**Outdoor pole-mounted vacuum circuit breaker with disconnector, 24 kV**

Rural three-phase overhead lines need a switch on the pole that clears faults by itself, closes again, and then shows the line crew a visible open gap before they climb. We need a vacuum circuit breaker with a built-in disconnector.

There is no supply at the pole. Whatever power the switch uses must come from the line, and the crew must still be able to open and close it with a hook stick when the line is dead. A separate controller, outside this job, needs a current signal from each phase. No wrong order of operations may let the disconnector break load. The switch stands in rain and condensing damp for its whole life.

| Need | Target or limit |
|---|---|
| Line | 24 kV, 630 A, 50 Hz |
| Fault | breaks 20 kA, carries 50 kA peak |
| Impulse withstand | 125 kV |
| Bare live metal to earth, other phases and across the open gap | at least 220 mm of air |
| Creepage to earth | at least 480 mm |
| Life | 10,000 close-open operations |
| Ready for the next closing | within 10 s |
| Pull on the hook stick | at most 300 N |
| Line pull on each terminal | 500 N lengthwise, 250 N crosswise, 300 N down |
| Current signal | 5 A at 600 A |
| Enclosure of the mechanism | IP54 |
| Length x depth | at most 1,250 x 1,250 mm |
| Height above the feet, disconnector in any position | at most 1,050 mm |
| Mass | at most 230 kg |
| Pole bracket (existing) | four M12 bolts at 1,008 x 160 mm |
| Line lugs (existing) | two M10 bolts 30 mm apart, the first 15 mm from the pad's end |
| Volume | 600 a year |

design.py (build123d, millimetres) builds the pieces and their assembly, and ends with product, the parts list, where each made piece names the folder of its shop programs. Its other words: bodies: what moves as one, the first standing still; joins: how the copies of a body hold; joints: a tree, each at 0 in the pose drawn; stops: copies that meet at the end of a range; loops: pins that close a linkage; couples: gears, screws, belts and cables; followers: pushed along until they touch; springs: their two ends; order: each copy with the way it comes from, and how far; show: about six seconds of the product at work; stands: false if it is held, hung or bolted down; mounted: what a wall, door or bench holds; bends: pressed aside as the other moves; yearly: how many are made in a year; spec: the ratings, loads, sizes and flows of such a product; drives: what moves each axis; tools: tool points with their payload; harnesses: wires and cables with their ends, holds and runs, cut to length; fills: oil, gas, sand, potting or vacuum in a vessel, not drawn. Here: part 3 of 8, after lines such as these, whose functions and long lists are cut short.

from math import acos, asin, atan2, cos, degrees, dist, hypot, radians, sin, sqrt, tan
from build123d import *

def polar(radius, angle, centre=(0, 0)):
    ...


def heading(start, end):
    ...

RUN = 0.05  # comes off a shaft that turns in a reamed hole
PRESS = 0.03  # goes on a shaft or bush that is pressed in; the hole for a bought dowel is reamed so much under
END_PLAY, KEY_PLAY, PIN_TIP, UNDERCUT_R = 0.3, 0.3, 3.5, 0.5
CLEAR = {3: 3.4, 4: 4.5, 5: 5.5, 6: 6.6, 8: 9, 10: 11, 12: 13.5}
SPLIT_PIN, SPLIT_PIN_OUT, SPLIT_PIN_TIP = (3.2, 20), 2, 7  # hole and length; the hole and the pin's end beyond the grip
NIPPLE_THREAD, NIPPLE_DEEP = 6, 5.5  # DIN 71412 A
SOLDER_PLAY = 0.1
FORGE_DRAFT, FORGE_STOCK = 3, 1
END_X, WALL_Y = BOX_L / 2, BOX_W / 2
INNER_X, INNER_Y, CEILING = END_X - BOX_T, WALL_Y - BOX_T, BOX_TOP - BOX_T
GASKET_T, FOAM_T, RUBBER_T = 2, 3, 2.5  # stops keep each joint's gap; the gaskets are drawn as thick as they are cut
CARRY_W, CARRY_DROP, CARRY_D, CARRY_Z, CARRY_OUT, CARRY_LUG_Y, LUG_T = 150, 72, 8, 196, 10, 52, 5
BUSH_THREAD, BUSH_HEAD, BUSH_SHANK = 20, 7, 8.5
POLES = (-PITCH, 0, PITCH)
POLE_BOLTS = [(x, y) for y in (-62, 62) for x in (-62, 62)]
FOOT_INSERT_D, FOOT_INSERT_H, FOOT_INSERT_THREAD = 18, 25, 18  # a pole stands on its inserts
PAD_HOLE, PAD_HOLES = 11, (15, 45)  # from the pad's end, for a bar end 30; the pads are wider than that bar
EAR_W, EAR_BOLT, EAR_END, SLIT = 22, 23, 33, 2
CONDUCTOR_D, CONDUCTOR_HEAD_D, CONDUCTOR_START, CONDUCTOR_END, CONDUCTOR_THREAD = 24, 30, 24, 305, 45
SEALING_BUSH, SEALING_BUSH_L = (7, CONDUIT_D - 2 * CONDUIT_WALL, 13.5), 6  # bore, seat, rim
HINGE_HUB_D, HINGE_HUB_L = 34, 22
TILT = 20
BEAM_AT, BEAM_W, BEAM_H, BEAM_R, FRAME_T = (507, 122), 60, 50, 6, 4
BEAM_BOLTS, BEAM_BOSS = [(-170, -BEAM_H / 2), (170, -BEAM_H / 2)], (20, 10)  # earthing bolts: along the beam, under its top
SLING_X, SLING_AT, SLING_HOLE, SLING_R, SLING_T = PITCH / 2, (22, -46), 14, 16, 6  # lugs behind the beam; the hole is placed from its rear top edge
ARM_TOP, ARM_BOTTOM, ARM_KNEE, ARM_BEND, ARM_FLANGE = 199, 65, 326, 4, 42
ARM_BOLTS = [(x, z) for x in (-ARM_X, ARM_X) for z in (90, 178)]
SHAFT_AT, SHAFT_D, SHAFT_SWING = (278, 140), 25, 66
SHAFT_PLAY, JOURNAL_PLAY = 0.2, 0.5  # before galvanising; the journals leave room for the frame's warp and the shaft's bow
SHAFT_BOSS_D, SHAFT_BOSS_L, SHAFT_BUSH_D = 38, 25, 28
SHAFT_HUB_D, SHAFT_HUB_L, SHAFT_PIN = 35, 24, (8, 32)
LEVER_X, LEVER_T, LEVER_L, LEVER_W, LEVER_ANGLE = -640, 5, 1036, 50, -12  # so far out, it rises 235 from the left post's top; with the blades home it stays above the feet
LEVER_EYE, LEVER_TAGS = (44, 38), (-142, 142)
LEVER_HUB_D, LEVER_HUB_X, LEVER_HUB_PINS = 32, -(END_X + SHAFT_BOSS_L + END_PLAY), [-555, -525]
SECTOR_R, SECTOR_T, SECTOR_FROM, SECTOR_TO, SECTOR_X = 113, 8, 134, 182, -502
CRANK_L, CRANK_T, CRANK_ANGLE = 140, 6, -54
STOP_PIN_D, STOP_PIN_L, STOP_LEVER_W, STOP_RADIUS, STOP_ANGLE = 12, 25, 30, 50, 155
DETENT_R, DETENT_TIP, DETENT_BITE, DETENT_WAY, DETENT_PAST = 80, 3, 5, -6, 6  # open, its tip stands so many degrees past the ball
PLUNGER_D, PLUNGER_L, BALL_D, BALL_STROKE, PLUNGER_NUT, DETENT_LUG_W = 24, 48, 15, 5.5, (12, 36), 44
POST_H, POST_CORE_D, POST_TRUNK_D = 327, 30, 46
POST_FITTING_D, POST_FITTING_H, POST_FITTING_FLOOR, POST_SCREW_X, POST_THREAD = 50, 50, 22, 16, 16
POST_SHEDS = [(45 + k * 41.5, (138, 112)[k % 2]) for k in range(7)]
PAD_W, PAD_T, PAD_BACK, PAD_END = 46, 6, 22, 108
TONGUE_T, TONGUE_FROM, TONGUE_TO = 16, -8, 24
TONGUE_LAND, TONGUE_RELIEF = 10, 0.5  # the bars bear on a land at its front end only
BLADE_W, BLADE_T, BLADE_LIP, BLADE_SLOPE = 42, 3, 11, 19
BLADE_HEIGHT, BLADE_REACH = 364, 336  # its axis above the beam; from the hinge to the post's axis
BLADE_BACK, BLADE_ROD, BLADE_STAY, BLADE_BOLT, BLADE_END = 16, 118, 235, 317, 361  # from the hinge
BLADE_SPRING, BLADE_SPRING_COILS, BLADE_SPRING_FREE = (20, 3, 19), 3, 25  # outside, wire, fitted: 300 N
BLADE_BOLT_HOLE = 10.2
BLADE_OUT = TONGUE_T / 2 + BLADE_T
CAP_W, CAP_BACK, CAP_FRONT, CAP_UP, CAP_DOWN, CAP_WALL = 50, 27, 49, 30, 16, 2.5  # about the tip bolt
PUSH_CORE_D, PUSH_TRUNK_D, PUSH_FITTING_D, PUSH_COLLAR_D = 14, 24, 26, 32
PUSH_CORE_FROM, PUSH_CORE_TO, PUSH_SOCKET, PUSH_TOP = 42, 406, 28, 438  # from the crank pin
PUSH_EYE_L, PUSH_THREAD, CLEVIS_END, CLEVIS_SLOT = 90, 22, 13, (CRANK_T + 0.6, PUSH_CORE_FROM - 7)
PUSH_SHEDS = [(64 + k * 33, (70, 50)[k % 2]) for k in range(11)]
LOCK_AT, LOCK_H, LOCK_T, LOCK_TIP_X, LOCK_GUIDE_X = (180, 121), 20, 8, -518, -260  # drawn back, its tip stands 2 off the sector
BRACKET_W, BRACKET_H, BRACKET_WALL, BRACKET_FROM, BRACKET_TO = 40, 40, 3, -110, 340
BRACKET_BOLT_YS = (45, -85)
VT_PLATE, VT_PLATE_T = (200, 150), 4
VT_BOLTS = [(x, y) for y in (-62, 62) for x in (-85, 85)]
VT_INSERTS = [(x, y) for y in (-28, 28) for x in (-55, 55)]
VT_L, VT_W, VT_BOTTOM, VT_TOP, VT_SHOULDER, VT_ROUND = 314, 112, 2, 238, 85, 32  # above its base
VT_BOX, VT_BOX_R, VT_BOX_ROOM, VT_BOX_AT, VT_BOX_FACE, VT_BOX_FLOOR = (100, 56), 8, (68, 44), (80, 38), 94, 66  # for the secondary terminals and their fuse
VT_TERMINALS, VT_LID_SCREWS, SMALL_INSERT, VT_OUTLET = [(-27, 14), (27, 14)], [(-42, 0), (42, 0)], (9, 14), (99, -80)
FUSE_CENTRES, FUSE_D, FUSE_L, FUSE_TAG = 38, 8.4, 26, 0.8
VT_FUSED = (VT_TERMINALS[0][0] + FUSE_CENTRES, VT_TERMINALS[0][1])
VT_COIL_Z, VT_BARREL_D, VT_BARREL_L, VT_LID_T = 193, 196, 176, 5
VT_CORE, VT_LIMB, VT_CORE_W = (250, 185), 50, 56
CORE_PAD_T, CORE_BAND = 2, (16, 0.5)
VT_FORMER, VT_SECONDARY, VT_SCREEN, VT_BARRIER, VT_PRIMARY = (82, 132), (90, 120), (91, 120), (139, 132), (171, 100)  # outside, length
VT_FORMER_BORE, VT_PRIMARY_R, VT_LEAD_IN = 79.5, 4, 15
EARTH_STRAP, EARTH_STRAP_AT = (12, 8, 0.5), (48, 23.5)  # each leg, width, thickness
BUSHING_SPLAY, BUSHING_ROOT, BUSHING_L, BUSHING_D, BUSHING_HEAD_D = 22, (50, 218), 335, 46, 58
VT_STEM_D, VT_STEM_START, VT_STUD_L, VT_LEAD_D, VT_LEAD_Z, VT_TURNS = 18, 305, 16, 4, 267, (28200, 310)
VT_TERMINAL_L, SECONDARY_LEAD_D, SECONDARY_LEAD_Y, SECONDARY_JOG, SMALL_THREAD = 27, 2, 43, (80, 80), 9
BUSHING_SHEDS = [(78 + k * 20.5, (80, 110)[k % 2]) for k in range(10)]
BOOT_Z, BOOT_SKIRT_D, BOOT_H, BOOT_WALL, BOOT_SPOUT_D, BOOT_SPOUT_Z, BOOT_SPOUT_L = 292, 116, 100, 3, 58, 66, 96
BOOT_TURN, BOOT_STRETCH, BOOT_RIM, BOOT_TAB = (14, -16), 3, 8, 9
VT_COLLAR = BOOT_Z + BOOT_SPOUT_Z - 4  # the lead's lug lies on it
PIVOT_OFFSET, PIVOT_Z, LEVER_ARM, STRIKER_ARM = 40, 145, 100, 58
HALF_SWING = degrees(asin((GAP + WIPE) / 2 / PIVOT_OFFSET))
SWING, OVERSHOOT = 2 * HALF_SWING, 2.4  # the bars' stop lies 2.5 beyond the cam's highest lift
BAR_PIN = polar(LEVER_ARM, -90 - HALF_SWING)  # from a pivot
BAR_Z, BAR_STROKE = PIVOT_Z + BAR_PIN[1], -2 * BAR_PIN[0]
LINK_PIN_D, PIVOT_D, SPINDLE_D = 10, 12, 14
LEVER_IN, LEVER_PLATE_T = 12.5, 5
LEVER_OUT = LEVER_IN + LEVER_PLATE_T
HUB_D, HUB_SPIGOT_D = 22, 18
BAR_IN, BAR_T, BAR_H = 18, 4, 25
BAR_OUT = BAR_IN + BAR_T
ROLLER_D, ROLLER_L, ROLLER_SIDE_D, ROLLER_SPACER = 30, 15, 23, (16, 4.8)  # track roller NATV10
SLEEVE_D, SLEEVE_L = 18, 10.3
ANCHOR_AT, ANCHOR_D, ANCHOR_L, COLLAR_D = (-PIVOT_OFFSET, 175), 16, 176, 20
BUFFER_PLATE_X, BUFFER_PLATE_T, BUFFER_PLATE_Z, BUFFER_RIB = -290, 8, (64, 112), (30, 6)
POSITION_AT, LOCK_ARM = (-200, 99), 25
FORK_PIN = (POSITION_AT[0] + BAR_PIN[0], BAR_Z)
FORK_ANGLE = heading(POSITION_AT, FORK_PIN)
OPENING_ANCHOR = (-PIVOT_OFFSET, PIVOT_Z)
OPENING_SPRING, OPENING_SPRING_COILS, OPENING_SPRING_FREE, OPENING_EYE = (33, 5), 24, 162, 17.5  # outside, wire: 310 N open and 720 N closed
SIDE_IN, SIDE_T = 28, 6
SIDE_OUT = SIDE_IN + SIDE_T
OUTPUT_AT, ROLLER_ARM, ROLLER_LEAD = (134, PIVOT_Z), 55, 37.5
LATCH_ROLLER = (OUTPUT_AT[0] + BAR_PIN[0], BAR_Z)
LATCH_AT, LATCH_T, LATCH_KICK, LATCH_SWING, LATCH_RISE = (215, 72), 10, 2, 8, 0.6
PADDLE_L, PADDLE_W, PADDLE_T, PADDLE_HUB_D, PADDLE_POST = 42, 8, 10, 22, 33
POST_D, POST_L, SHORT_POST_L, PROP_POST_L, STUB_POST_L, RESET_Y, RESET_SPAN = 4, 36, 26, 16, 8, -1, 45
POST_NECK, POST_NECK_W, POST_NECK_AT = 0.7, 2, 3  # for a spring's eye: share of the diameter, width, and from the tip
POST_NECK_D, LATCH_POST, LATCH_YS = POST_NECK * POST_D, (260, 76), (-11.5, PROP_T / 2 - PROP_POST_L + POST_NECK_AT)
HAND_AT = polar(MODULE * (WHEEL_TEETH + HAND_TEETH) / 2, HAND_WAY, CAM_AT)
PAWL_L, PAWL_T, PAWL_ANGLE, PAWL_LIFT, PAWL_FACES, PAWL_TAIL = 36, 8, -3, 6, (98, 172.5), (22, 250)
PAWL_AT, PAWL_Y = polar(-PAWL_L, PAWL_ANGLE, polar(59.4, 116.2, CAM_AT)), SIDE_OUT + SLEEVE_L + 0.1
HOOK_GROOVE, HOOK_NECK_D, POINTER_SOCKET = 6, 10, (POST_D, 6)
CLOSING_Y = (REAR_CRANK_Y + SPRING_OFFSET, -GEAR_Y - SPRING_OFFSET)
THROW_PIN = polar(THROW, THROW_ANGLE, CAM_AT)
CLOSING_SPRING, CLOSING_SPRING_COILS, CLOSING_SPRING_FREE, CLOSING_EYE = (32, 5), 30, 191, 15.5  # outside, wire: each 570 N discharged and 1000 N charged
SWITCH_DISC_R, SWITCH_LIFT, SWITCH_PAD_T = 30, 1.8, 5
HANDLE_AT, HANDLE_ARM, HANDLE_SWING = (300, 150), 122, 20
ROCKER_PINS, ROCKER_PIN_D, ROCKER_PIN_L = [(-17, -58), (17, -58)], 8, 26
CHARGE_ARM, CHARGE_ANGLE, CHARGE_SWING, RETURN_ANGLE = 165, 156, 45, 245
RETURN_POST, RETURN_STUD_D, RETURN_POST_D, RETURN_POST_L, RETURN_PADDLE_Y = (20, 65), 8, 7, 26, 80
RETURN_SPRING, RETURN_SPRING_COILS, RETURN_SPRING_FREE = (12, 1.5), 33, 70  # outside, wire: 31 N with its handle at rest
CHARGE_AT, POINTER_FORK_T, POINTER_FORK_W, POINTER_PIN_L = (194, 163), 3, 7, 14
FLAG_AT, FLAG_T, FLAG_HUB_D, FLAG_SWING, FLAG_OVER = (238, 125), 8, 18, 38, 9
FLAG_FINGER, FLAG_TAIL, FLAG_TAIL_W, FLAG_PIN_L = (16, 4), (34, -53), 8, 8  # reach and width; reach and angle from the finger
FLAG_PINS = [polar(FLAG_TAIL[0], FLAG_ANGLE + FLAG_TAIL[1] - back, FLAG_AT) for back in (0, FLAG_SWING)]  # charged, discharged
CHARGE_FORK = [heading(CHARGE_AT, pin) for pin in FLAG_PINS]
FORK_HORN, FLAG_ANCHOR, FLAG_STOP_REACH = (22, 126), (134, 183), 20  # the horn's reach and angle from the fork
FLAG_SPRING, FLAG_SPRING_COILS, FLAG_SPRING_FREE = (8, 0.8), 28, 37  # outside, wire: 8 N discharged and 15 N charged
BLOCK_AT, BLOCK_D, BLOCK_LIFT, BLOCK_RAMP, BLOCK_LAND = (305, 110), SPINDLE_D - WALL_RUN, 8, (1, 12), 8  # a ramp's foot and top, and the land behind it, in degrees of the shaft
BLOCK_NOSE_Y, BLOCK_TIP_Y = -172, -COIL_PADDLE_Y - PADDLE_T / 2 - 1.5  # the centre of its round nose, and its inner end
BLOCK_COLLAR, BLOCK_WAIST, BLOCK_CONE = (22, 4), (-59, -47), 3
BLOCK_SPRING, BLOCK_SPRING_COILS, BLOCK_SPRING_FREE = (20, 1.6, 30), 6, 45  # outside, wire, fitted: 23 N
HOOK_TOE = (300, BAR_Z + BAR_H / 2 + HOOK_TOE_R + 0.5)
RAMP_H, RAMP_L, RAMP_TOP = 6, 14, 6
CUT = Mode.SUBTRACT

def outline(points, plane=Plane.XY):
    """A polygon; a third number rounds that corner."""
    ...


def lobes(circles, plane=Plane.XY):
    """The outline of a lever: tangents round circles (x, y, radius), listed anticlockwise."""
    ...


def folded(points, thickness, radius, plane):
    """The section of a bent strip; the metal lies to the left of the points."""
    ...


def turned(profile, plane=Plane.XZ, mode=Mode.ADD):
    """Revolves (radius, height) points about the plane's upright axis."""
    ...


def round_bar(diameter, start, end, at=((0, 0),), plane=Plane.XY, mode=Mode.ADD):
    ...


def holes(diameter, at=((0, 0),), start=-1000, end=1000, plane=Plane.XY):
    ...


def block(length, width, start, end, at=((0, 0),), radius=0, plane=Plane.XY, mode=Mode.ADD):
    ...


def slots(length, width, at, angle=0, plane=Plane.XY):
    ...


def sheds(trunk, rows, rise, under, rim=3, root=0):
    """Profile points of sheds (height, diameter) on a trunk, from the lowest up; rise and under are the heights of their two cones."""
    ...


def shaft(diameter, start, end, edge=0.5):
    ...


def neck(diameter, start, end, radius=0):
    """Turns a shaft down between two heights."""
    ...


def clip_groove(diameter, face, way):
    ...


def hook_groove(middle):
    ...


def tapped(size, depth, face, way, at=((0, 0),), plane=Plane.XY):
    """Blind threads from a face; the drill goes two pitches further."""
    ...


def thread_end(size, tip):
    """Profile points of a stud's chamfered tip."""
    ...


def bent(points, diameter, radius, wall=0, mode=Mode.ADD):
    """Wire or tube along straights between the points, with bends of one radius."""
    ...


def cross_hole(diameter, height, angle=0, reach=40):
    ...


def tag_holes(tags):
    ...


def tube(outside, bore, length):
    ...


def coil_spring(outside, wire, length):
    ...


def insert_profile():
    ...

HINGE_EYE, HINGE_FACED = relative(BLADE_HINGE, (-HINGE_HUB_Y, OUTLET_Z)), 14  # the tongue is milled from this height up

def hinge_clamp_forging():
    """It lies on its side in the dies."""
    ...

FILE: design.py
def make_hinge_clamp():
    """A slit hub on the lower conductor's end, with the tongue that the blade turns on."""
    forging = hinge_clamp_forging()
    with BuildPart() as piece:
        add(forging)
        for start in (TONGUE_T / 2, -TONGUE_T / 2 - 5):
            block(120, 60, start, start + 5, [(0, HINGE_FACED + 30)], mode=CUT)
        holes(CONDUCTOR_D, plane=Plane.YZ)
        block(HINGE_HUB_L + 2, EAR_END + 2, -SLIT / 2, SLIT / 2, [(HINGE_HUB_L / 2, -EAR_END / 2)], mode=CUT)
        holes(CLEAR[8], [(HINGE_HUB_L / 2, -EAR_BOLT)])
        holes(BLADE_BOLT_HOLE, [HINGE_EYE])
    return piece.part


def make_blade_bar():
    """A shallow channel; z = 0 is its back, which bears on the tongues."""
    half = BLADE_W / 2
    with BuildPart() as piece:
        extrude(folded([(-half, BLADE_LIP), (-half, 0), (half, 0), (half, BLADE_LIP)], BLADE_T, BLADE_T, Plane.YZ.offset(-BLADE_BACK)), BLADE_BACK + BLADE_END)
        holes(BLADE_BOLT_HOLE, [(0, 0), (BLADE_BOLT, 0)])
        holes(PIVOT_D + 0.2, [(BLADE_ROD, 0)])
        holes(8.2, [(BLADE_STAY, 0)])
    return piece.part


def make_blade_stay():
    """Keeps the two bars in line, and is their fulcrum: of the tip springs' 300 N, 200 reach the tongue's land."""
    with BuildPart() as piece:
        shaft(12, -TONGUE_T / 2, TONGUE_T / 2)
        shaft(8, -BLADE_OUT - 2, BLADE_OUT + 2)
    return piece.part


def make_blade_spacer():
    """A little shorter than the tongue is thick, so that the springs press the bars on the tongue."""
    return tube(16, 10.5, TONGUE_T - 0.4)


def make_blade_spring():
    return coil_spring(*BLADE_SPRING)


def make_tip_cap():
    """A rubber hood about the tip bolt; its ribs snap under the bars' upper lips."""
    notch, inside, grip = BLADE_SPRING[0] / 2 + 2, CAP_W / 2 - CAP_WALL, TONGUE_T / 2 + BLADE_LIP
    side = [(-CAP_BACK, CAP_UP), (-CAP_BACK, notch), (notch, notch, 11), (notch, -CAP_DOWN), (CAP_FRONT, -CAP_DOWN), (CAP_FRONT, CAP_UP)]
    with BuildPart() as piece:
        extrude(outline(side), CAP_W / 2, both=True)
        top, nose = piece.faces().sort_by(Axis.Y)[-1], piece.faces().sort_by(Axis.X)[-1]
        fillet(top.edges().sort_by(Axis.X)[1:] + nose.edges().filter_by(Axis.Y), 3)
        extrude(outline([(-CAP_BACK, -CAP_DOWN), (CAP_FRONT - CAP_WALL, -CAP_DOWN), (CAP_FRONT - CAP_WALL, CAP_UP - CAP_WALL), (-CAP_BACK, CAP_UP - CAP_WALL)]), inside, both=True, mode=CUT)
        block(CAP_WALL, CAP_UP + CAP_DOWN - CAP_WALL, -inside, inside, [(x, (CAP_UP - CAP_WALL - CAP_DOWN) / 2) for x in (18, 36)])
        block(CAP_FRONT - 10, BLADE_W, 0.7 - grip, grip - 0.7, [(CAP_FRONT / 2, 0)], mode=CUT)
        block(CAP_FRONT - 10, BLADE_T, -grip, grip, [(CAP_FRONT / 2, (BLADE_W - BLADE_T) / 2)], mode=CUT)
    return piece.part


TONGUE_TOP, TONGUE_BEVEL = BLADE_HEIGHT - POST_H + BLADE_W / 2 - 2, polar(6, 60)


def front_pad(stock=0):
    """Forged on a flat lower die."""
    half = PAD_W / 2
    corners = [(-half, -PAD_END, 3), (half, -PAD_END, 3), (half, PAD_BACK, 18), (-half, PAD_BACK, 18)]
    with BuildPart() as pad:
        extrude(outline(corners, Plane.XY.offset(-stock)), PAD_T + 2 * stock, taper=FORGE_DRAFT)
    return pad.part


def make_fixed_contact():
    """The front terminal pad (bar end 30), with the tongue that the blade closes on."""
    pad, half, (bevel, drop) = front_pad(), TONGUE_T / 2, TONGUE_BEVEL
    side = [(half, 1), (half, TONGUE_TOP - drop), (half - bevel, TONGUE_TOP)]
    land, floor = TONGUE_TO - TONGUE_LAND, half - TONGUE_RELIEF
    relief = [(half, TONGUE_FROM), (half, land), (floor, land - 4, 10), (floor, TONGUE_FROM)]
    with BuildPart() as piece:
        add(pad)
        extrude(outline(side + [(-x, z) for x, z in side[::-1]], Plane.XZ.offset(TONGUE_FROM)), TONGUE_TO - TONGUE_FROM)
        for way in (-1, 1):
            extrude(outline([(way * x, -y, *corner) for x, y, *corner in relief], Plane.XY.offset(PAD_T)), TONGUE_TOP, dir=(0, 0, 1), mode=CUT)
        holes(PAD_HOLE, [(0, back - PAD_END) for back in PAD_HOLES])
        holes(CLEAR[8], [(side * POST_SCREW_X, 0) for side in (-1, 1)])
    return piece.part


def make_post_core():
    with BuildPart() as piece:
        round_bar(POST_CORE_D, 0, POST_H - 2 * POST_FITTING_FLOOR)
    return piece.part


def make_post_fitting():
    with BuildPart() as piece:
        turned([(0, 0), (POST_FITTING_D / 2, 0, 1), (POST_FITTING_D / 2, POST_FITTING_FLOOR + 4), (POST_CORE_D / 2 + 4, POST_FITTING_FLOOR + 10), (POST_CORE_D / 2 + 4, POST_FITTING_H), (0, POST_FITTING_H)])
        holes(POST_CORE_D, start=POST_FITTING_FLOOR)
        tapped(8, POST_THREAD, 0, 1, [(side * POST_SCREW_X, 0) for side in (-1, 1)])
    return piece.part


def make_post_sheds():
    """Silicone moulded over the core and the necks of both fittings."""
    start, collar = 8, POST_FITTING_D / 2 + 3
    rows = sheds(POST_TRUNK_D, POST_SHEDS, 13, -3, root=4)
    inside = [(POST_CORE_D / 2, POST_FITTING_H), (POST_CORE_D / 2 + 4, POST_FITTING_H), (POST_CORE_D / 2 + 4, POST_FITTING_FLOOR + 10), (POST_FITTING_D / 2, POST_FITTING_FLOOR + 4), (POST_FITTING_D / 2, start)]
    with BuildPart() as piece:
        turned([(collar, start), (collar, *rows[0][1:]), *rows[1:-1], (collar, *rows[-1][1:]), (collar, POST_H - start), *[(r, POST_H - z) for r, z in inside[::-1]], *inside])
    return piece.part


def make_push_core():
    with BuildPart() as piece:
        round_bar(PUSH_CORE_D, 0, PUSH_CORE_TO - PUSH_CORE_FROM)
    return piece.part


def clevis_profile():
    outside, bore, top = PUSH_FITTING_D / 2, PUSH_CORE_D / 2, PUSH_CORE_FROM + PUSH_SOCKET
    return [(0, -CLEVIS_END), (outside, -CLEVIS_END, 3), (outside, top), (bore, top), (bore, PUSH_CORE_FROM), (0, PUSH_CORE_FROM)]


def make_push_clevis():
    """The push rod's lower fitting, forked over the shaft's crank."""
    with BuildPart() as piece:
        turned(clevis_profile())
        block(CLEVIS_SLOT[0], PUSH_FITTING_D + 2, -CLEVIS_END, CLEVIS_SLOT[1], mode=CUT)
        holes(PIVOT_D, plane=Plane.YZ)
    return piece.part


def make_push_socket():
    """The push rod's upper fitting; its thread sets the rod's length."""
    length = PUSH_TOP - PUSH_CORE_TO + PUSH_SOCKET
    with BuildPart() as piece:
        turned([(0, 0), (PUSH_FITTING_D / 2, 0), (PUSH_FITTING_D / 2, length, 1), (0, length)])
        holes(PUSH_CORE_D, end=PUSH_SOCKET)
        tapped(12, PUSH_THREAD, length, -1)
    return piece.part


def make_push_sheds():
    start, end, fitting, core = PUSH_CORE_FROM + 6, PUSH_TOP - 3, PUSH_FITTING_D / 2, PUSH_CORE_D / 2
    low, high = PUSH_CORE_FROM + PUSH_SOCKET, PUSH_CORE_TO - PUSH_SOCKET
    first, middle, last = (sheds(trunk, rows, 6, 0.5, 2.5) for trunk, rows in ((PUSH_COLLAR_D, PUSH_SHEDS[:1]), (PUSH_TRUNK_D, PUSH_SHEDS[1:-1]), (PUSH_COLLAR_D, PUSH_SHEDS[-1:])))
    with BuildPart() as piece:
        turned([(fitting, start), (PUSH_COLLAR_D / 2, start, 1), *first, (PUSH_COLLAR_D / 2, low + 9, 2), (PUSH_TRUNK_D / 2, low + 15, 2), *middle[:-1], (PUSH_COLLAR_D / 2, middle[-1][1] - 2, 2), *last,
                (PUSH_COLLAR_D / 2, end, 1), (fitting, end), (fitting, high), (core, high), (core, low), (fitting, low)])
    return piece.part


def make_push_eye():
    """Eye bolt DIN 444, M12 x 90."""
    with BuildPart() as piece:
        round_bar(25, -7, 7, plane=Plane.YZ)
        shaft(12, -PUSH_EYE_L, -8)
        holes(PIVOT_D, plane=Plane.YZ)
    return piece.part


def headed_pin(diameter, grip):
    """The head bears on z = 0, and a clip sits behind the grip; it is undercut for grinding."""
    with BuildPart() as piece:
        shaft(diameter + 4, 0, 2.5)
        shaft(diameter - RUN, -grip - END_PLAY - PIN_TIP, 1)
        clip_groove(diameter, -grip - END_PLAY, -1)
        with Locations((0, 0, -UNDERCUT_R)):
            Torus((diameter - RUN) / 2, UNDERCUT_R, mode=CUT)
    return piece.part


def clevis_pin(grip):
    """The head bears on z = 0, and a split pin sits behind the grip."""
    with BuildPart() as piece:
        shaft(PIVOT_D + 4, 0, 2.5)
        shaft(PIVOT_D - RUN, -grip - SPLIT_PIN_TIP, 1, 1)
        cross_hole(SPLIT_PIN[0], -grip - SPLIT_PIN_OUT)
    return piece.part


def make_push_pin():
    return clevis_pin(PUSH_FITTING_D)


def make_blade_pin():
    return clevis_pin(2 * BLADE_OUT)


def beam_corners():
    """Rear top, front top and front bottom."""
    rear, front = polar(-BEAM_W / 2, -TILT, BEAM_AT), polar(BEAM_W / 2, -TILT, BEAM_AT)
    return rear, front, polar(-BEAM_H, 90 - TILT, front)


def make_arm_web():
    rear, front, toe = beam_corners()
    bend = ARM_BEND + FRAME_T
    with BuildPart() as piece:
        extrude(outline([(WALL_Y, ARM_BOTTOM), (*toe, 4), (*front, 4), rear, (ARM_KNEE, ARM_TOP, bend), (WALL_Y, ARM_TOP, bend)]), FRAME_T)
        holes(SHAFT_D + 1, [SHAFT_AT])
        block(LOCK_T + 0.6, LOCK_H + 0.6, 0, FRAME_T, [LOCK_AT], mode=CUT)
    return piece.part


def make_arm_flange():
    """Welded round the web's edge: bolted to the box, then over the top and down to the beam."""
    half, knee, rear = (ARM_FLANGE - FRAME_T) / 2, (ARM_KNEE, ARM_TOP), beam_corners()[0]
    with BuildPart() as piece:
        extrude(folded([polar(0.55, heading(knee, rear), rear), knee, (WALL_Y, ARM_TOP), (WALL_Y, ARM_BOTTOM)], FRAME_T, ARM_BEND, Plane.XY), half, both=True)
        holes(CLEAR[10], [(z, 0) for x, z in ARM_BOLTS if x > 0], WALL_Y, WALL_Y + FRAME_T, Plane.YZ)
    return piece.part


BEAM_SCREWS, BEAM_PORT_D = [(x, side * POST_SCREW_X) for x in POLES for side in (-1, 1)], 15


def make_beam():
    """Hollow section; the posts' screws go in through its underside, where zinc and water drain too."""
    middle, half = [(0, -BEAM_H / 2)], END_X - FRAME_T
    with BuildPart() as piece:
        block(BEAM_W, BEAM_H, -half, half, middle, BEAM_R, Plane.YZ)
        block(BEAM_W - 2 * FRAME_T, BEAM_H - 2 * FRAME_T, -half, half, middle, BEAM_R - FRAME_T, Plane.YZ, CUT)
        holes(CLEAR[8], BEAM_SCREWS)
        holes(BEAM_PORT_D, BEAM_SCREWS, end=-BEAM_H / 2)
        holes(CLEAR[10], BEAM_BOLTS, start=0, plane=Plane.XZ)
    return piece.part


def make_sling_lug():
    """The front slings are shackled to these two and the others to the box's rear eyes, which puts the weight well between them."""
    roots = [(0, -2 * BEAM_R), (0, BEAM_R - BEAM_H)]
    tangents = [polar(SLING_R, heading(SLING_AT, root) + side * degrees(acos(SLING_R / dist(SLING_AT, root))), SLING_AT) for root, side in zip(roots, (-1, 1))]
    with BuildPart() as piece:
        with BuildSketch():
            with BuildLine():
                Polyline(tangents[0], *roots, tangents[1])
                ThreePointArc(tangents[1], polar(SLING_R, -45, SLING_AT), tangents[0])
            make_face()
        extrude(amount=SLING_T)
        holes(SLING_HOLE, [SLING_AT])
    return piece.part


def make_beam_boss():
    return tube(BEAM_BOSS[0], 10, BEAM_BOSS[1])


def make_shaft_boss():
    with BuildPart() as piece:
        round_bar(SHAFT_BOSS_D, 0, SHAFT_BOSS_L)
        holes(SHAFT_BUSH_D)
        holes(NIPPLE_THREAD, [(0, SHAFT_BOSS_L / 2)], start=0, plane=Plane.YZ)
    return piece.part


STOP_LEVER_X = FRAME_T + END_PLAY - END_X
SHAFT_HUBS = [x + CRANK_T / 2 for x in POLES] + [STOP_LEVER_X + CRANK_T, BLOCK_AT[0] + CRANK_T / 2]  # their left faces
SHAFT_PINS = [x + SHAFT_HUB_L / 2 for x in SHAFT_HUBS] + LEVER_HUB_PINS
JOURNALS = [(-END_X - SHAFT_BOSS_L - 3, FRAME_T - END_X), (END_X - FRAME_T, END_X + SHAFT_BOSS_L + 1)]


def make_disconnector_shaft():
    with BuildPart() as piece:
        shaft(SHAFT_D - SHAFT_PLAY, JOURNALS[0][0], -LEVER_X - 1, 1.5)
        for ends in JOURNALS:
            neck(SHAFT_D - JOURNAL_PLAY, *ends)
        for x in SHAFT_PINS:
            cross_hole(SHAFT_PIN[0], -x)
    return piece.part

def make_shaft_hub():
    with BuildPart() as piece:
        round_bar(SHAFT_HUB_D, 0, SHAFT_HUB_L)
        holes(SHAFT_D)
        cross_hole(SHAFT_PIN[0], SHAFT_HUB_L / 2)
    return piece.part


def make_shaft_crank():
    with BuildPart() as piece:
        extrude(lobes([(0, 0, 15), (CRANK_L, 0, 13)]), CRANK_T)
        round_bar(SHAFT_HUB_D + 7, 0, CRANK_T)
        holes(SHAFT_D + 0.3)
        holes(PIVOT_D + 0.2, [(CRANK_L, 0)])
    return piece.part


def make_stop_lever():
    with BuildPart() as piece:
        block(STOP_RADIUS + 8, STOP_LEVER_W, 0, CRANK_T, [(STOP_RADIUS / 2 + 4, 0)], 3)
        round_bar(SHAFT_HUB_D + 7, 0, CRANK_T)
        holes(SHAFT_D + 0.3)
    return piece.part


DETENT_X = SHAFT_HUBS[len(POLES)] + SHAFT_HUB_L + CRANK_T / 2


def make_detent_lever():
    """Its tip snaps past the plunger's ball, which then holds the blades open against their weight."""
    with BuildPart() as piece:
        extrude(lobes([(0, 0, (SHAFT_HUB_D + 7) / 2), (DETENT_R - DETENT_TIP, 0, DETENT_TIP)]), CRANK_T)
        holes(SHAFT_D + 0.3)
    return piece.part


def make_detent_lug():
    """The arm's web lies toward +x."""
    half, web = DETENT_LUG_W / 2, DETENT_X + END_X - FRAME_T
    with BuildPart() as piece:
        extrude(outline([(web, -half), (web, half), (-half, half, 18), (-half, -half, 18)]), CRANK_T)
        holes(PLUNGER_D + 1)
    return piece.part


def make_detent_plunger():
    with BuildPart() as piece:
        shaft(PLUNGER_D, -PLUNGER_L, 0, 2)
        holes(BALL_D + 0.1, start=-0.6 * PLUNGER_L, end=-0.5)
        holes(BALL_D - 0.2, start=-1)
        with BuildSketch(Plane.XY.offset(-PLUNGER_L)):
            RegularPolygon(PLUNGER_D / 4, 6, major_radius=False)
        extrude(amount=10, mode=CUT)
    return piece.part


def make_detent_ball():
    with BuildPart() as piece:
        with Locations((0, 0, BALL_STROKE - BALL_D / 2)):
            Sphere(BALL_D / 2)
    return piece.part


def make_lever_hub():
    with BuildPart() as piece:
        round_bar(LEVER_HUB_D, 0, LEVER_HUB_X - LEVER_X)
        holes(SHAFT_D)
        for x in LEVER_HUB_PINS:
            cross_hole(SHAFT_PIN[0], LEVER_HUB_X - x)
    return piece.part


def make_hook_lever():
    """The hook stick pulls the rear eye down to open, and the front one to close."""
    end, half = LEVER_L / 2, LEVER_W / 2
    hook = [(end, -half, 24), (end, half, 24), (end - 62, half, 5), (end - 62, half - 10, 3), (end - 54, half - 17, 5), (end - 58, -7, 7), (end - 136, half)]
    with BuildPart() as piece:
        extrude(outline(hook + [(-x, *rest) for x, *rest in hook[::-1]]), LEVER_T)
        slots(*LEVER_EYE, [(side * (end - 5 - LEVER_EYE[0] / 2), 0) for side in (-1, 1)])
        tag_holes(LEVER_TAGS)
    return piece.part


def make_lock_sector():
    """While the breaker is closed, the lock bolt stands beside one of its edges, and keeps the blades fully home or fully open."""
    hub = LEVER_HUB_D / 2 + 6
    with BuildPart() as piece:
        with BuildSketch():
            with BuildLine():
                CenterArc((0, 0), SECTOR_R, SECTOR_FROM, SECTOR_TO - SECTOR_FROM)
                Polyline(polar(SECTOR_R, SECTOR_TO), polar(hub - 2, SECTOR_TO + 90), polar(hub - 2, SECTOR_FROM - 90), polar(SECTOR_R, SECTOR_FROM))
            make_face()
            Circle(hub)
        extrude(amount=SECTOR_T)
        holes(LEVER_HUB_D + 0.2)
    return piece.part


LOCK_PIN = polar(LOCK_ARM, FORK_ANGLE, POSITION_AT)


def make_lock_bolt():
    """About the pin that drives it."""
    tip, top = LOCK_TIP_X - LOCK_PIN[0], LOCK_AT[1] + LOCK_H / 2 - LOCK_PIN[1]
    with BuildPart() as piece:
        extrude(outline([(tip, top, 2), (tip, top - LOCK_H, 2), (-11, top - LOCK_H, 6), (-11, -14, 6), (11, -14, 6), (11, top, 6)]), LOCK_T)
        slots(ROCKER_PIN_D + 4, ROCKER_PIN_D + 0.2, [(0, -1)], 90)
    return piece.part


def make_lock_guide():
    back = WALL_Y - LOCK_AT[0]
    with BuildPart() as piece:
        extrude(outline([(back, -24), (12, -18, 5), (12, 18, 5), (back, 24)]), LUG_T)
        block(LOCK_T + 0.6, LOCK_H + 0.6, 0, LUG_T, mode=CUT)
    return piece.part


def make_block_cam():
    """It lets the block rod out only with the blades fully home or fully open."""
    noses = [(-BLOCK_NOSE_Y - lift, BLOCK_AT[1]) for lift in (0, BLOCK_LIFT)]
    (low, high), way, (foot, top) = (dist(SHAFT_AT, nose) - BLOCK_D / 2 for nose in noses), heading(SHAFT_AT, noses[0]), BLOCK_RAMP
    arcs = [(low, -BLOCK_LAND, foot), (high, top, SHAFT_SWING - top), (low, SHAFT_SWING - foot, SHAFT_SWING + BLOCK_LAND)]
    with BuildPart() as piece:
        with BuildSketch():
            with BuildLine():
                rim = [CenterArc((0, 0), radius, way - start, start - end) for radius, start, end in arcs]
                for before, after in zip(rim, rim[1:]):
                    Line(before @ 1, after @ 0)
                Polyline(rim[-1] @ 1, (0, 0), rim[0] @ 0)
            make_face()
            Circle((SHAFT_HUB_D + 7) / 2)
        extrude(amount=CRANK_T)
        holes(SHAFT_D + 0.3)
    return piece.part


BLOCK_SEAT_Y = -WALL_Y - BUSH_HEAD - BLOCK_SPRING[2]


def make_block_rod():
    """z is the product's y. Pushed in, its waist lets a switch open the closing coil's circuit."""
    radius, collar, face, (start, end) = BLOCK_D / 2, BLOCK_COLLAR[0] / 2, BLOCK_SEAT_Y - BLOCK_COLLAR[1], BLOCK_WAIST
    waist = [(radius, start), (radius - SWITCH_LIFT, start + BLOCK_CONE), (radius - SWITCH_LIFT, end - BLOCK_CONE), (radius, end)]
    with BuildPart() as piece:
        with BuildSketch(Plane.XZ):
            with BuildLine():
                nose = CenterArc((0, BLOCK_NOSE_Y), radius, -90, 90)
                Polyline(nose @ 1, (radius, face), (collar, face), (collar, BLOCK_SEAT_Y), (radius, BLOCK_SEAT_Y), *waist,
                         (radius, BLOCK_TIP_Y - 0.5), (radius - 0.5, BLOCK_TIP_Y), (0, BLOCK_TIP_Y), nose @ 0)
            make_face()
        revolve(axis=Axis.Z)
    return piece.part


# ---- Voltage transformer
def bushing(side):
    """A bushing's root and axis on the transformer's body."""
    return Rot(0, 0, 90 - 90 * side) * Pos(BUSHING_ROOT[0], 0, BUSHING_ROOT[1]) * Rot(0, BUSHING_SPLAY, 0)


def make_vt_bracket():
    with BuildPart() as piece:
        block(BRACKET_W, BRACKET_H, -BRACKET_TO, -BRACKET_FROM, radius=5, plane=Plane.XZ)
        block(BRACKET_W - 2 * BRACKET_WALL, BRACKET_H - 2 * BRACKET_WALL, -BRACKET_TO, -BRACKET_FROM, radius=2, plane=Plane.XZ, mode=CUT)
        holes(CLEAR[10], [(0, y) for y in BRACKET_BOLT_YS])
    return piece.part


def make_bracket_spacer():
    return tube(18, CLEAR[10], BRACKET_H - 2 * BRACKET_WALL)


def make_vt_seat():
    with BuildPart() as piece:
        block(*VT_PLATE, 0, VT_PLATE_T, radius=6)
        holes(CLEAR[10], VT_BOLTS)
        holes(26, VT_INSERTS)
    return piece.part


def make_vt_base():
    with BuildPart() as piece:
        block(*VT_PLATE, 0, VT_PLATE_T, radius=6)
        holes(CLEAR[10], VT_BOLTS + VT_INSERTS)
    return piece.part


def vt_core_ring(plane=Plane.XY, grown=0):
    """About the middle of the wound limb."""
    length, height = VT_CORE
    with BuildSketch(plane) as ring:
        with Locations((0, (VT_LIMB - height) / 2)):
            RectangleRounded(length + 2 * grown, height + 2 * grown, VT_LIMB + 5 + grown)
            RectangleRounded(length - 2 * (VT_LIMB + grown), height - 2 * (VT_LIMB + grown), 5 - grown, mode=CUT)
    return ring.sketch


CORE_PLANE = Plane.XZ.shift_origin((0, 0, VT_COIL_Z))
SECONDARY_ENDS = (-4, 4)  # where the two leads leave the winding, above its axis


def vt_stem_profile():
    """Its body is cast in, and keyed by a waist."""
    radius, waist = VT_STEM_D / 2, VT_STEM_START + 12
    return [(0, VT_STEM_START), (radius, VT_STEM_START, 3), (radius, waist), (radius - 2, waist), (radius - 2, waist + 6), (radius, waist + 6), (radius, VT_COLLAR), (0, VT_COLLAR)]


def vt_lead_path(side=1):
    """From an end of the primary winding up the bushing into its stem."""
    knee = BUSHING_ROOT[0] + (VT_LEAD_Z - BUSHING_ROOT[1]) * tan(radians(BUSHING_SPLAY))
    points = [(VT_PRIMARY[1] / 2 - VT_LEAD_IN, VT_LEAD_Z), (knee, VT_LEAD_Z), polar(VT_STEM_START + VT_LEAD_IN, 90 - BUSHING_SPLAY, BUSHING_ROOT)]
    return [(side * x, 0, z) for x, z in points], VT_LEAD_D, 2 * VT_LEAD_D


def secondary_lead_path(k):
    """From an end of the secondary winding, past the core and down through the cross hole of its terminal."""
    x, z = VT_BOX_AT[0] + VT_TERMINALS[k][0], VT_COIL_Z + SECONDARY_ENDS[k]
    jog_x, jog_z = SECONDARY_JOG
    knees = [(x, z)] if x > jog_x else [(jog_x, z), (jog_x, jog_z), (x, jog_z)]
    points = [(VT_SECONDARY[1] / 2 - VT_LEAD_IN, z), *knees, (x, VT_BOX_AT[1] + VT_TERMINALS[k][1] - 4)]
    return [(x, -SECONDARY_LEAD_Y, z) for x, z in points], SECONDARY_LEAD_D, 3 * SECONDARY_LEAD_D


def padded_core():
    with BuildPart() as ring:
        extrude(vt_core_ring(CORE_PLANE, CORE_PAD_T), VT_CORE_W / 2 + CORE_PAD_T, both=True)
        fillet(ring.faces().filter_by(Axis.Y).edges(), CORE_PAD_T)
    return ring.part


def primary_section(start):
    """Its edges are rounded, to ease the field."""
    inner, outer, end = VT_BARRIER[0] / 2 - VT_PRIMARY_R, VT_PRIMARY[0] / 2, start + VT_PRIMARY[1]
    return [(r, z, VT_PRIMARY_R) for r, z in ((inner, start), (outer, start), (outer, end), (inner, end))]


def make_vt_body():
    """Epoxy cast round core and windings, with two splayed bushings."""
    coil = Plane((0, 0, VT_COIL_Z), x_dir=(0, 1, 0), z_dir=(0, 0, -1))
    layers = [(VT_FORMER_BORE, 0), VT_FORMER, VT_SCREEN, VT_BARRIER]
    core, band, strap = padded_core(), make_core_band(), make_core_earth()
    steps = [(d / 2, length / 2) for (bore, _), (outside, length) in zip(layers, layers[1:]) for d in (bore, outside)]
    box = Plane.XZ.shift_origin((VT_BOX_AT[0], 0, VT_BOX_AT[1]))
    end, half, trunk, head = VT_L / 2, VT_BARREL_L / 2, BUSHING_D / 2, BUSHING_HEAD_D / 2
    horn = [(0, 0), (trunk + 14, 0), (trunk, 70, 3), *sheds(BUSHING_D, BUSHING_SHEDS, 7, 0.5, 2.5), (trunk, BOOT_Z - 6), (head, BOOT_Z), (head, BUSHING_L, 4), (0, BUSHING_L)]
    with BuildPart() as piece:
        extrude(outline([(-end, VT_BOTTOM, VT_ROUND + 8), (end, VT_BOTTOM, VT_ROUND + 8), (end, VT_TOP, VT_SHOULDER), (-end, VT_TOP, VT_SHOULDER)], Plane.XZ), VT_W / 2, both=True)
        fillet(piece.faces().filter_by(Axis.Y).edges(), VT_ROUND)
        block(*VT_BOX, 0, VT_BOX_FACE, radius=VT_BOX_R, plane=box)
        block(*VT_BOX_ROOM, VT_BOX_FLOOR, VT_BOX_FACE, radius=5, plane=box, mode=CUT)
        holes(SEALING_BUSH[1], [VT_OUTLET], end=VT_BOX_AT[1])
        for at, face, length in ((VT_TERMINALS, VT_BOX_FLOOR, VT_TERMINAL_L), ([VT_FUSED], VT_BOX_FLOOR, SMALL_INSERT[1]), (VT_LID_SCREWS, VT_BOX_FACE + GASKET_T, SMALL_INSERT[1])):
            holes(SMALL_INSERT[0], at, face - length, face, box)
        block(146, 92, 0, VT_BOTTOM + VT_ROUND, radius=12)
        turned([(0, -half), (VT_BARREL_D / 2, -half, 28), (VT_BARREL_D / 2, half, 28), (0, half)], coil)
        for side in (-1, 1):
            turned(horn, Plane(bushing(side) * Rot(90, 0, 0)))
            turned(vt_stem_profile(), Plane(bushing(side) * Rot(90, 0, 0)), CUT)
        for x, y in VT_INSERTS:
            turned(insert_profile(), Plane((x, y, 0), x_dir=(1, 0, 0), z_dir=(0, -1, 0)), CUT)
        for insert in (core, band, strap, Rot(0, 0, 180) * strap):
            add(insert, mode=CUT)
        turned(steps + [(r, -x) for r, x in steps[::-1]], coil, CUT)
        turned(primary_section(-VT_PRIMARY[1] / 2), coil, CUT)
        for path in (vt_lead_path(-1), vt_lead_path(1), secondary_lead_path(0), secondary_lead_path(1)):
            bent(*path, mode=CUT)
    return piece.part


def make_vt_core():
    """One half of a cut core; the two are pushed into the finished coil from its ends."""
    with BuildPart() as piece:
        extrude(vt_core_ring(), VT_CORE_W / 2, both=True)
        split(bisect_by=Plane.YZ)
    return piece.part


def make_core_pad():
    """Silicone round each half of the core, which takes up the resin's shrinkage."""
    ring, strap = padded_core(), make_core_earth()
    with BuildPart() as piece:
        add(ring)
        split(bisect_by=Plane.YZ)
        extrude(vt_core_ring(CORE_PLANE), VT_CORE_W / 2, both=True, mode=CUT)
        add(strap, mode=CUT)
    return piece.part


def make_core_band():
    (width, thickness), (length, height) = CORE_BAND, VT_CORE
    with BuildPart() as piece:
        for grown, mode in ((CORE_PAD_T + thickness, Mode.ADD), (CORE_PAD_T, CUT)):
            block(length + 2 * grown, height + 2 * grown, -width / 2, width / 2, [(0, (VT_LIMB - height) / 2)], VT_LIMB + 5 + grown, CORE_PLANE, mode)
    return piece.part


def make_vt_former():
    return tube(VT_FORMER[0], VT_FORMER_BORE, VT_FORMER[1])


def make_vt_secondary():  # 220 V
    outside, length = VT_SECONDARY
    with BuildPart() as piece:
        round_bar(outside, 0, length)
        holes(VT_FORMER[0])
        holes(SECONDARY_LEAD_D, [(-z, -SECONDARY_LEAD_Y) for z in SECONDARY_ENDS], start=length - VT_LEAD_IN)
    return piece.part


def make_vt_screen():
    """One turn of foil with its lap insulated; its tail goes into the splice at the secondary's earthed end."""
    return tube(VT_SCREEN[0], VT_SECONDARY[0], VT_SCREEN[1])


def make_vt_barrier():
    """The main insulation: crepe paper, built up round the primary's inner edges, which the resin soaks under vacuum."""
    outside, length = VT_BARRIER
    with BuildPart() as piece:
        round_bar(outside, 0, length)
        holes(VT_SCREEN[0])
        turned(primary_section((length - VT_PRIMARY[1]) / 2), mode=CUT)
    return piece.part


def make_vt_primary():  # 20 kV
    with BuildPart() as piece:
        turned(primary_section(0))
        for start in (0, VT_PRIMARY[1] - VT_LEAD_IN):
            holes(VT_LEAD_D, [(VT_COIL_Z - VT_LEAD_Z, 0)], start, start + VT_LEAD_IN)
    return piece.part


def make_vt_stem():
    """A bushing's terminal, with a stud M8."""
    socket, floor = (VT_LEAD_D + SOLDER_PLAY) / 2, VT_STEM_START + VT_LEAD_IN + 1
    with BuildPart() as piece:
        turned([(0, floor), (socket, floor), (socket, VT_STEM_START), *vt_stem_profile()[1:-1], (4, VT_COLLAR), *thread_end(8, VT_COLLAR + VT_STUD_L)])
        neck(6.2, VT_COLLAR, VT_COLLAR + 2)
    return piece.part


def make_vt_lead():
    with BuildPart() as piece:
        bent(*vt_lead_path())
    return piece.part


def make_start_lead():
    with BuildPart() as piece:
        bent(*secondary_lead_path(0))
    return piece.part


def make_finish_lead():
    with BuildPart() as piece:
        bent(*secondary_lead_path(1))
    return piece.part


def make_core_earth():
    """A cranked strap, soldered under one half of the core and on a foot insert."""
    (leg, width, thickness), (x, y) = EARTH_STRAP, EARTH_STRAP_AT
    top = VT_COIL_Z + VT_LIMB / 2 - VT_CORE[1] - thickness
    with BuildPart() as piece:
        extrude(folded([(x - leg, top), (x, top), (x, FOOT_INSERT_H), (x + leg, FOOT_INSERT_H)], thickness, thickness, Plane.XZ.offset(-y)), width / 2, both=True)
    return piece.part


def make_fuse_link():
    with BuildPart() as piece:
        block(FUSE_CENTRES + FUSE_D, FUSE_D, 0, FUSE_TAG, radius=2)
        round_bar(FUSE_D, -FUSE_L / 2, FUSE_L / 2, [(0, (FUSE_D + FUSE_TAG) / 2)], Plane.YZ)
        holes(CLEAR[5], [(side * FUSE_CENTRES / 2, 0) for side in (-1, 1)])
    return piece.part


def make_small_insert():  # knurled
    with BuildPart() as piece:
        round_bar(SMALL_INSERT[0], -SMALL_INSERT[1], 0)
        tapped(5, SMALL_THREAD, 0, -1)
    return piece.part


def make_secondary_terminal():  # knurled
    with BuildPart() as piece:
        round_bar(SMALL_INSERT[0], -VT_TERMINAL_L, 0)
        tapped(5, SMALL_THREAD, 0, -1)
        cross_hole(SECONDARY_LEAD_D + SOLDER_PLAY, SECONDARY_LEAD_Y - VT_BOX_FLOOR, 90)
    return piece.part


def make_lid_gasket():
    with BuildPart() as piece:
        block(*VT_BOX, 0, FOAM_T, radius=VT_BOX_R)
        block(*VT_BOX_ROOM, 0, FOAM_T, radius=5, mode=CUT)
        holes(SMALL_INSERT[0], VT_LID_SCREWS)
    return piece.part


def make_vt_lid():
    with BuildPart() as piece:
        block(*VT_BOX, 0, VT_LID_T, radius=VT_BOX_R)
        holes(CLEAR[5], VT_LID_SCREWS)
    return piece.part


def make_vt_boot():
    """A silicone hood over a bushing's terminal, with a spout for the lead, and a skirt with a tab to pull it on by."""
    grip, crown, shoulder, spout, wall, nose = BUSHING_HEAD_D / 2, 26, BUSHING_L - BOOT_Z + BOOT_WALL + 1, BOOT_SPOUT_D / 2, BOOT_WALL, BOOT_SPOUT_L - 12
    across, skirt = Plane((0, 0, BOOT_SPOUT_Z), x_dir=(0, 1, 0), z_dir=(0, 0, -1)), BOOT_SKIRT_D / 2
    rib = [(skirt - 1, -BOOT_RIM), (skirt + BOOT_TAB, -BOOT_RIM, 3), (skirt + BOOT_TAB, 8, 4), (grip + 8, 14, 5), (grip + 8, shoulder), (grip, shoulder), (grip, 1), (skirt - 1, 1)]
    with BuildPart() as piece:
        turned([(0, 0), (skirt - wall, 0), (skirt - wall, -BOOT_RIM), (skirt, -BOOT_RIM), (skirt, wall, 3), (grip + wall, 10, 6),
                (grip + wall, shoulder, 5), (crown, shoulder + 4, 2), (crown, BOOT_H, 6), (0, BOOT_H)])
        turned([(0, 0), (crown - 2, 0), (crown - 2, 18), (spout, 32, 20), (spout, nose, 5), (spout - 8, nose), (spout - 10, BOOT_SPOUT_L, 4), (0, BOOT_SPOUT_L)], across)
        extrude(outline(rib, Plane.XZ), wall, both=True)
        turned([(0, 0), (grip - BOOT_STRETCH / 2, 0), (grip - BOOT_STRETCH / 2, shoulder - wall), (crown - wall, shoulder + 1), (crown - wall, BOOT_H - wall, 3), (0, BOOT_H - wall)], mode=CUT)
        turned([(0, 0), (crown - 2 - wall, 0), (crown - 2 - wall, 19), (spout - wall, 33), (spout - wall, nose - wall, 2), (spout - 8 - wall, nose - wall),
                (spout - 10 - wall, BOOT_SPOUT_L - 2), (6, BOOT_SPOUT_L - 2), (6, BOOT_SPOUT_L), (0, BOOT_SPOUT_L)], across, CUT)
    return piece.part


# ---- Linkage
def make_cheek():
    """Two hang under each pole, on its bolts; they carry the bell crank, the springs' anchors and the mechanism."""
    half, web, bottom = 76, PIVOT_OFFSET + 14, PIVOT_Z - 15
    with BuildPart() as piece:
        extrude(folded([(half, CEILING), (BAR_IN, CEILING), (BAR_IN, bottom)], BAR_T, BAR_T, Plane.YZ), half, both=True)
        for side in (-1, 1):
            extrude(outline([(side * web, bottom), (side * half, bottom), (side * half, CEILING - 12), (side * web, CEILING - 20, 5)], Plane.XZ), -half, mode=CUT)
        slots(60, 24, [(0, bottom + 8)], 90, Plane.XZ)
        holes(PIVOT_D, [(side * PIVOT_OFFSET, PIVOT_Z) for side in (-1, 1)], plane=Plane.XZ)
        holes(ANCHOR_D, [(side * ANCHOR_AT[0], ANCHOR_AT[1]) for side in (-1, 1)], plane=Plane.XZ)
        holes(CLEAR[10], POLE_BOLTS[2:])
    return piece.part


def make_bell_crank():
    with BuildPart() as piece:
        extrude(lobes([(0, 0, 15), (-PIVOT_OFFSET, 0, 11)]), LEVER_PLATE_T)
        extrude(lobes([(0, 0, 16), (0, -LEVER_ARM, 11)]), LEVER_PLATE_T)
        holes(HUB_SPIGOT_D)
        holes(LINK_PIN_D, [(-PIVOT_OFFSET, 0), (0, -STRIKER_ARM), (0, -LEVER_ARM)])
    return piece.part


def make_output_lever():
    roller = polar(ROLLER_ARM, ROLLER_LEAD - 90)
    with BuildPart() as piece:
        extrude(lobes([(0, 0, 16), (0, -LEVER_ARM, 11), (*roller, 11)]), LEVER_PLATE_T)
        holes(HUB_SPIGOT_D)
        holes(LINK_PIN_D, [roller, (0, -LEVER_ARM)])
    return piece.part


def make_crank_hub():
    """A bronze sleeve that is pressed into both plates of a lever."""
    with BuildPart() as piece:
        round_bar(HUB_D, -LEVER_IN, LEVER_IN)
        shaft(HUB_SPIGOT_D + PRESS, -LEVER_OUT, LEVER_OUT)
        holes(PIVOT_D)
    return piece.part


BAR_PINS = [x + PIVOT_OFFSET + BAR_PIN[0] for x in POLES] + [LATCH_ROLLER[0]]


def make_drive_bar():
    """Two join the output lever to the three bell cranks; the ears meet the buffer plate at both ends of the stroke, and the ramp lifts the closing hook."""
    start, end, ear = BAR_PINS[0] - BAR_H / 2, BAR_PINS[2] + BAR_H / 2, 14
    over = BAR_PIN[0] - polar(LEVER_ARM, -90 - HALF_SWING - OVERSHOOT)[0]
    ears = [(BUFFER_PLATE_X - BAR_STROKE - ear / 2, 14), (BUFFER_PLATE_X + BUFFER_PLATE_T + over + ear / 2, 14)]
    crest, edge = HOOK_TOE[0] - BAR_STROKE + RAMP_TOP / 2, BAR_H / 2
    ramp = [(crest + RAMP_L, edge), (crest, edge + RAMP_H, 5), (crest - RAMP_TOP, edge + RAMP_H, 2), (crest - RAMP_TOP - RAMP_H, edge)]
    with BuildPart() as piece:
        block(end - start, BAR_H, 0, BAR_T, [((start + end) / 2, 0)], 10)
        block(ear, 28, 0, BAR_T, ears, 2)
        extrude(outline(ramp), BAR_T)
        holes(LINK_PIN_D, [(x, 0) for x in BAR_PINS])
        holes(PIVOT_D, [(FORK_PIN[0], 0)])
    return piece.part


def make_lever_pin():
    return headed_pin(LINK_PIN_D, 2 * LEVER_OUT)


def make_bar_pin():
    return headed_pin(LINK_PIN_D, 2 * BAR_OUT)


def make_pivot_pin():
    return headed_pin(PIVOT_D, 2 * BAR_OUT)


def make_fork_pin():
    return headed_pin(PIVOT_D, 2 * BAR_OUT + SLEEVE_L)


def make_axle():
    return headed_pin(PIVOT_D, 2 * SIDE_OUT)


def make_pawl_axle():
    return headed_pin(PIVOT_D, SIDE_OUT + PAWL_Y + PAWL_T + 0.1)


def make_roller_spacer():
    return tube(ROLLER_SPACER[0], LINK_PIN_D + 0.2, ROLLER_SPACER[1])


def make_sleeve():
    return tube(SLEEVE_D, PIVOT_D, SLEEVE_L)


def make_latch_sleeve():
    return tube(SLEEVE_D, PIVOT_D, SIDE_IN - LATCH_T / 2 - 0.2)


def make_anchor_bar():
    """Its collar lies between two cheeks, and the closing springs hook into its grooves."""
    radius, end, shoulder = (ANCHOR_D - RUN) / 2, ANCHOR_L / 2, BAR_IN - UNDERCUT_R
    half = [(COLLAR_D / 2, shoulder), (radius, shoulder, UNDERCUT_R), (radius, end - 0.5), (radius - 0.5, end), (0, end)]
    with BuildPart() as piece:
        turned([(r, -z, *corner) for r, z, *corner in half[::-1]] + half)
        for y in CLOSING_Y:
            hook_groove(y)
    return piece.part


def eye_places(spring, start, end, start_d, end_d):
    """Where a spring's wire passes behind each of its two pins."""
    way, wire = heading(start, end), spring[1]
    return polar(-(start_d + wire) / 2, way, start), polar((end_d + wire) / 2, way, end)


RETURN_HOOK, CENTRING_HOOK = polar(PADDLE_POST, RETURN_ANGLE, HAND_AT), polar(PADDLE_POST, 0, HANDLE_AT)
RETURNS = [(RETURN_POST, RETURN_HOOK), (polar(dist(RETURN_POST, RETURN_HOOK), 0, CENTRING_HOOK), CENTRING_HOOK)]  # fixed stud, moving post
OPENING_EYES = eye_places(OPENING_SPRING, OPENING_ANCHOR, FORK_PIN, PIVOT_D - RUN, PIVOT_D - RUN)
CLOSING_EYES = eye_places(CLOSING_SPRING, ANCHOR_AT, THROW_PIN, HOOK_NECK_D, HOOK_NECK_D)
RETURN_EYES = [eye_places(RETURN_SPRING, *posts, POST_NECK * RETURN_STUD_D, POST_D) for posts in RETURNS]
FLAG_PULL = (FLAG_ANCHOR, polar(FORK_HORN[0], FORK_HORN[1] + CHARGE_FORK[0], CHARGE_AT))
FLAG_EYES = eye_places(FLAG_SPRING, *FLAG_PULL, POST_NECK * RETURN_STUD_D, POST_NECK_D)
FLAG_BACK = heading(FLAG_AT, FLAG_PINS[1])
FLAG_STOP = polar((FLAG_TAIL_W + RETURN_STUD_D) / 2, FLAG_BACK - 90, polar(FLAG_STOP_REACH, FLAG_BACK, FLAG_AT))
WALL_STUDS = [stud for stud, _ in RETURNS] + [FLAG_ANCHOR, FLAG_STOP]
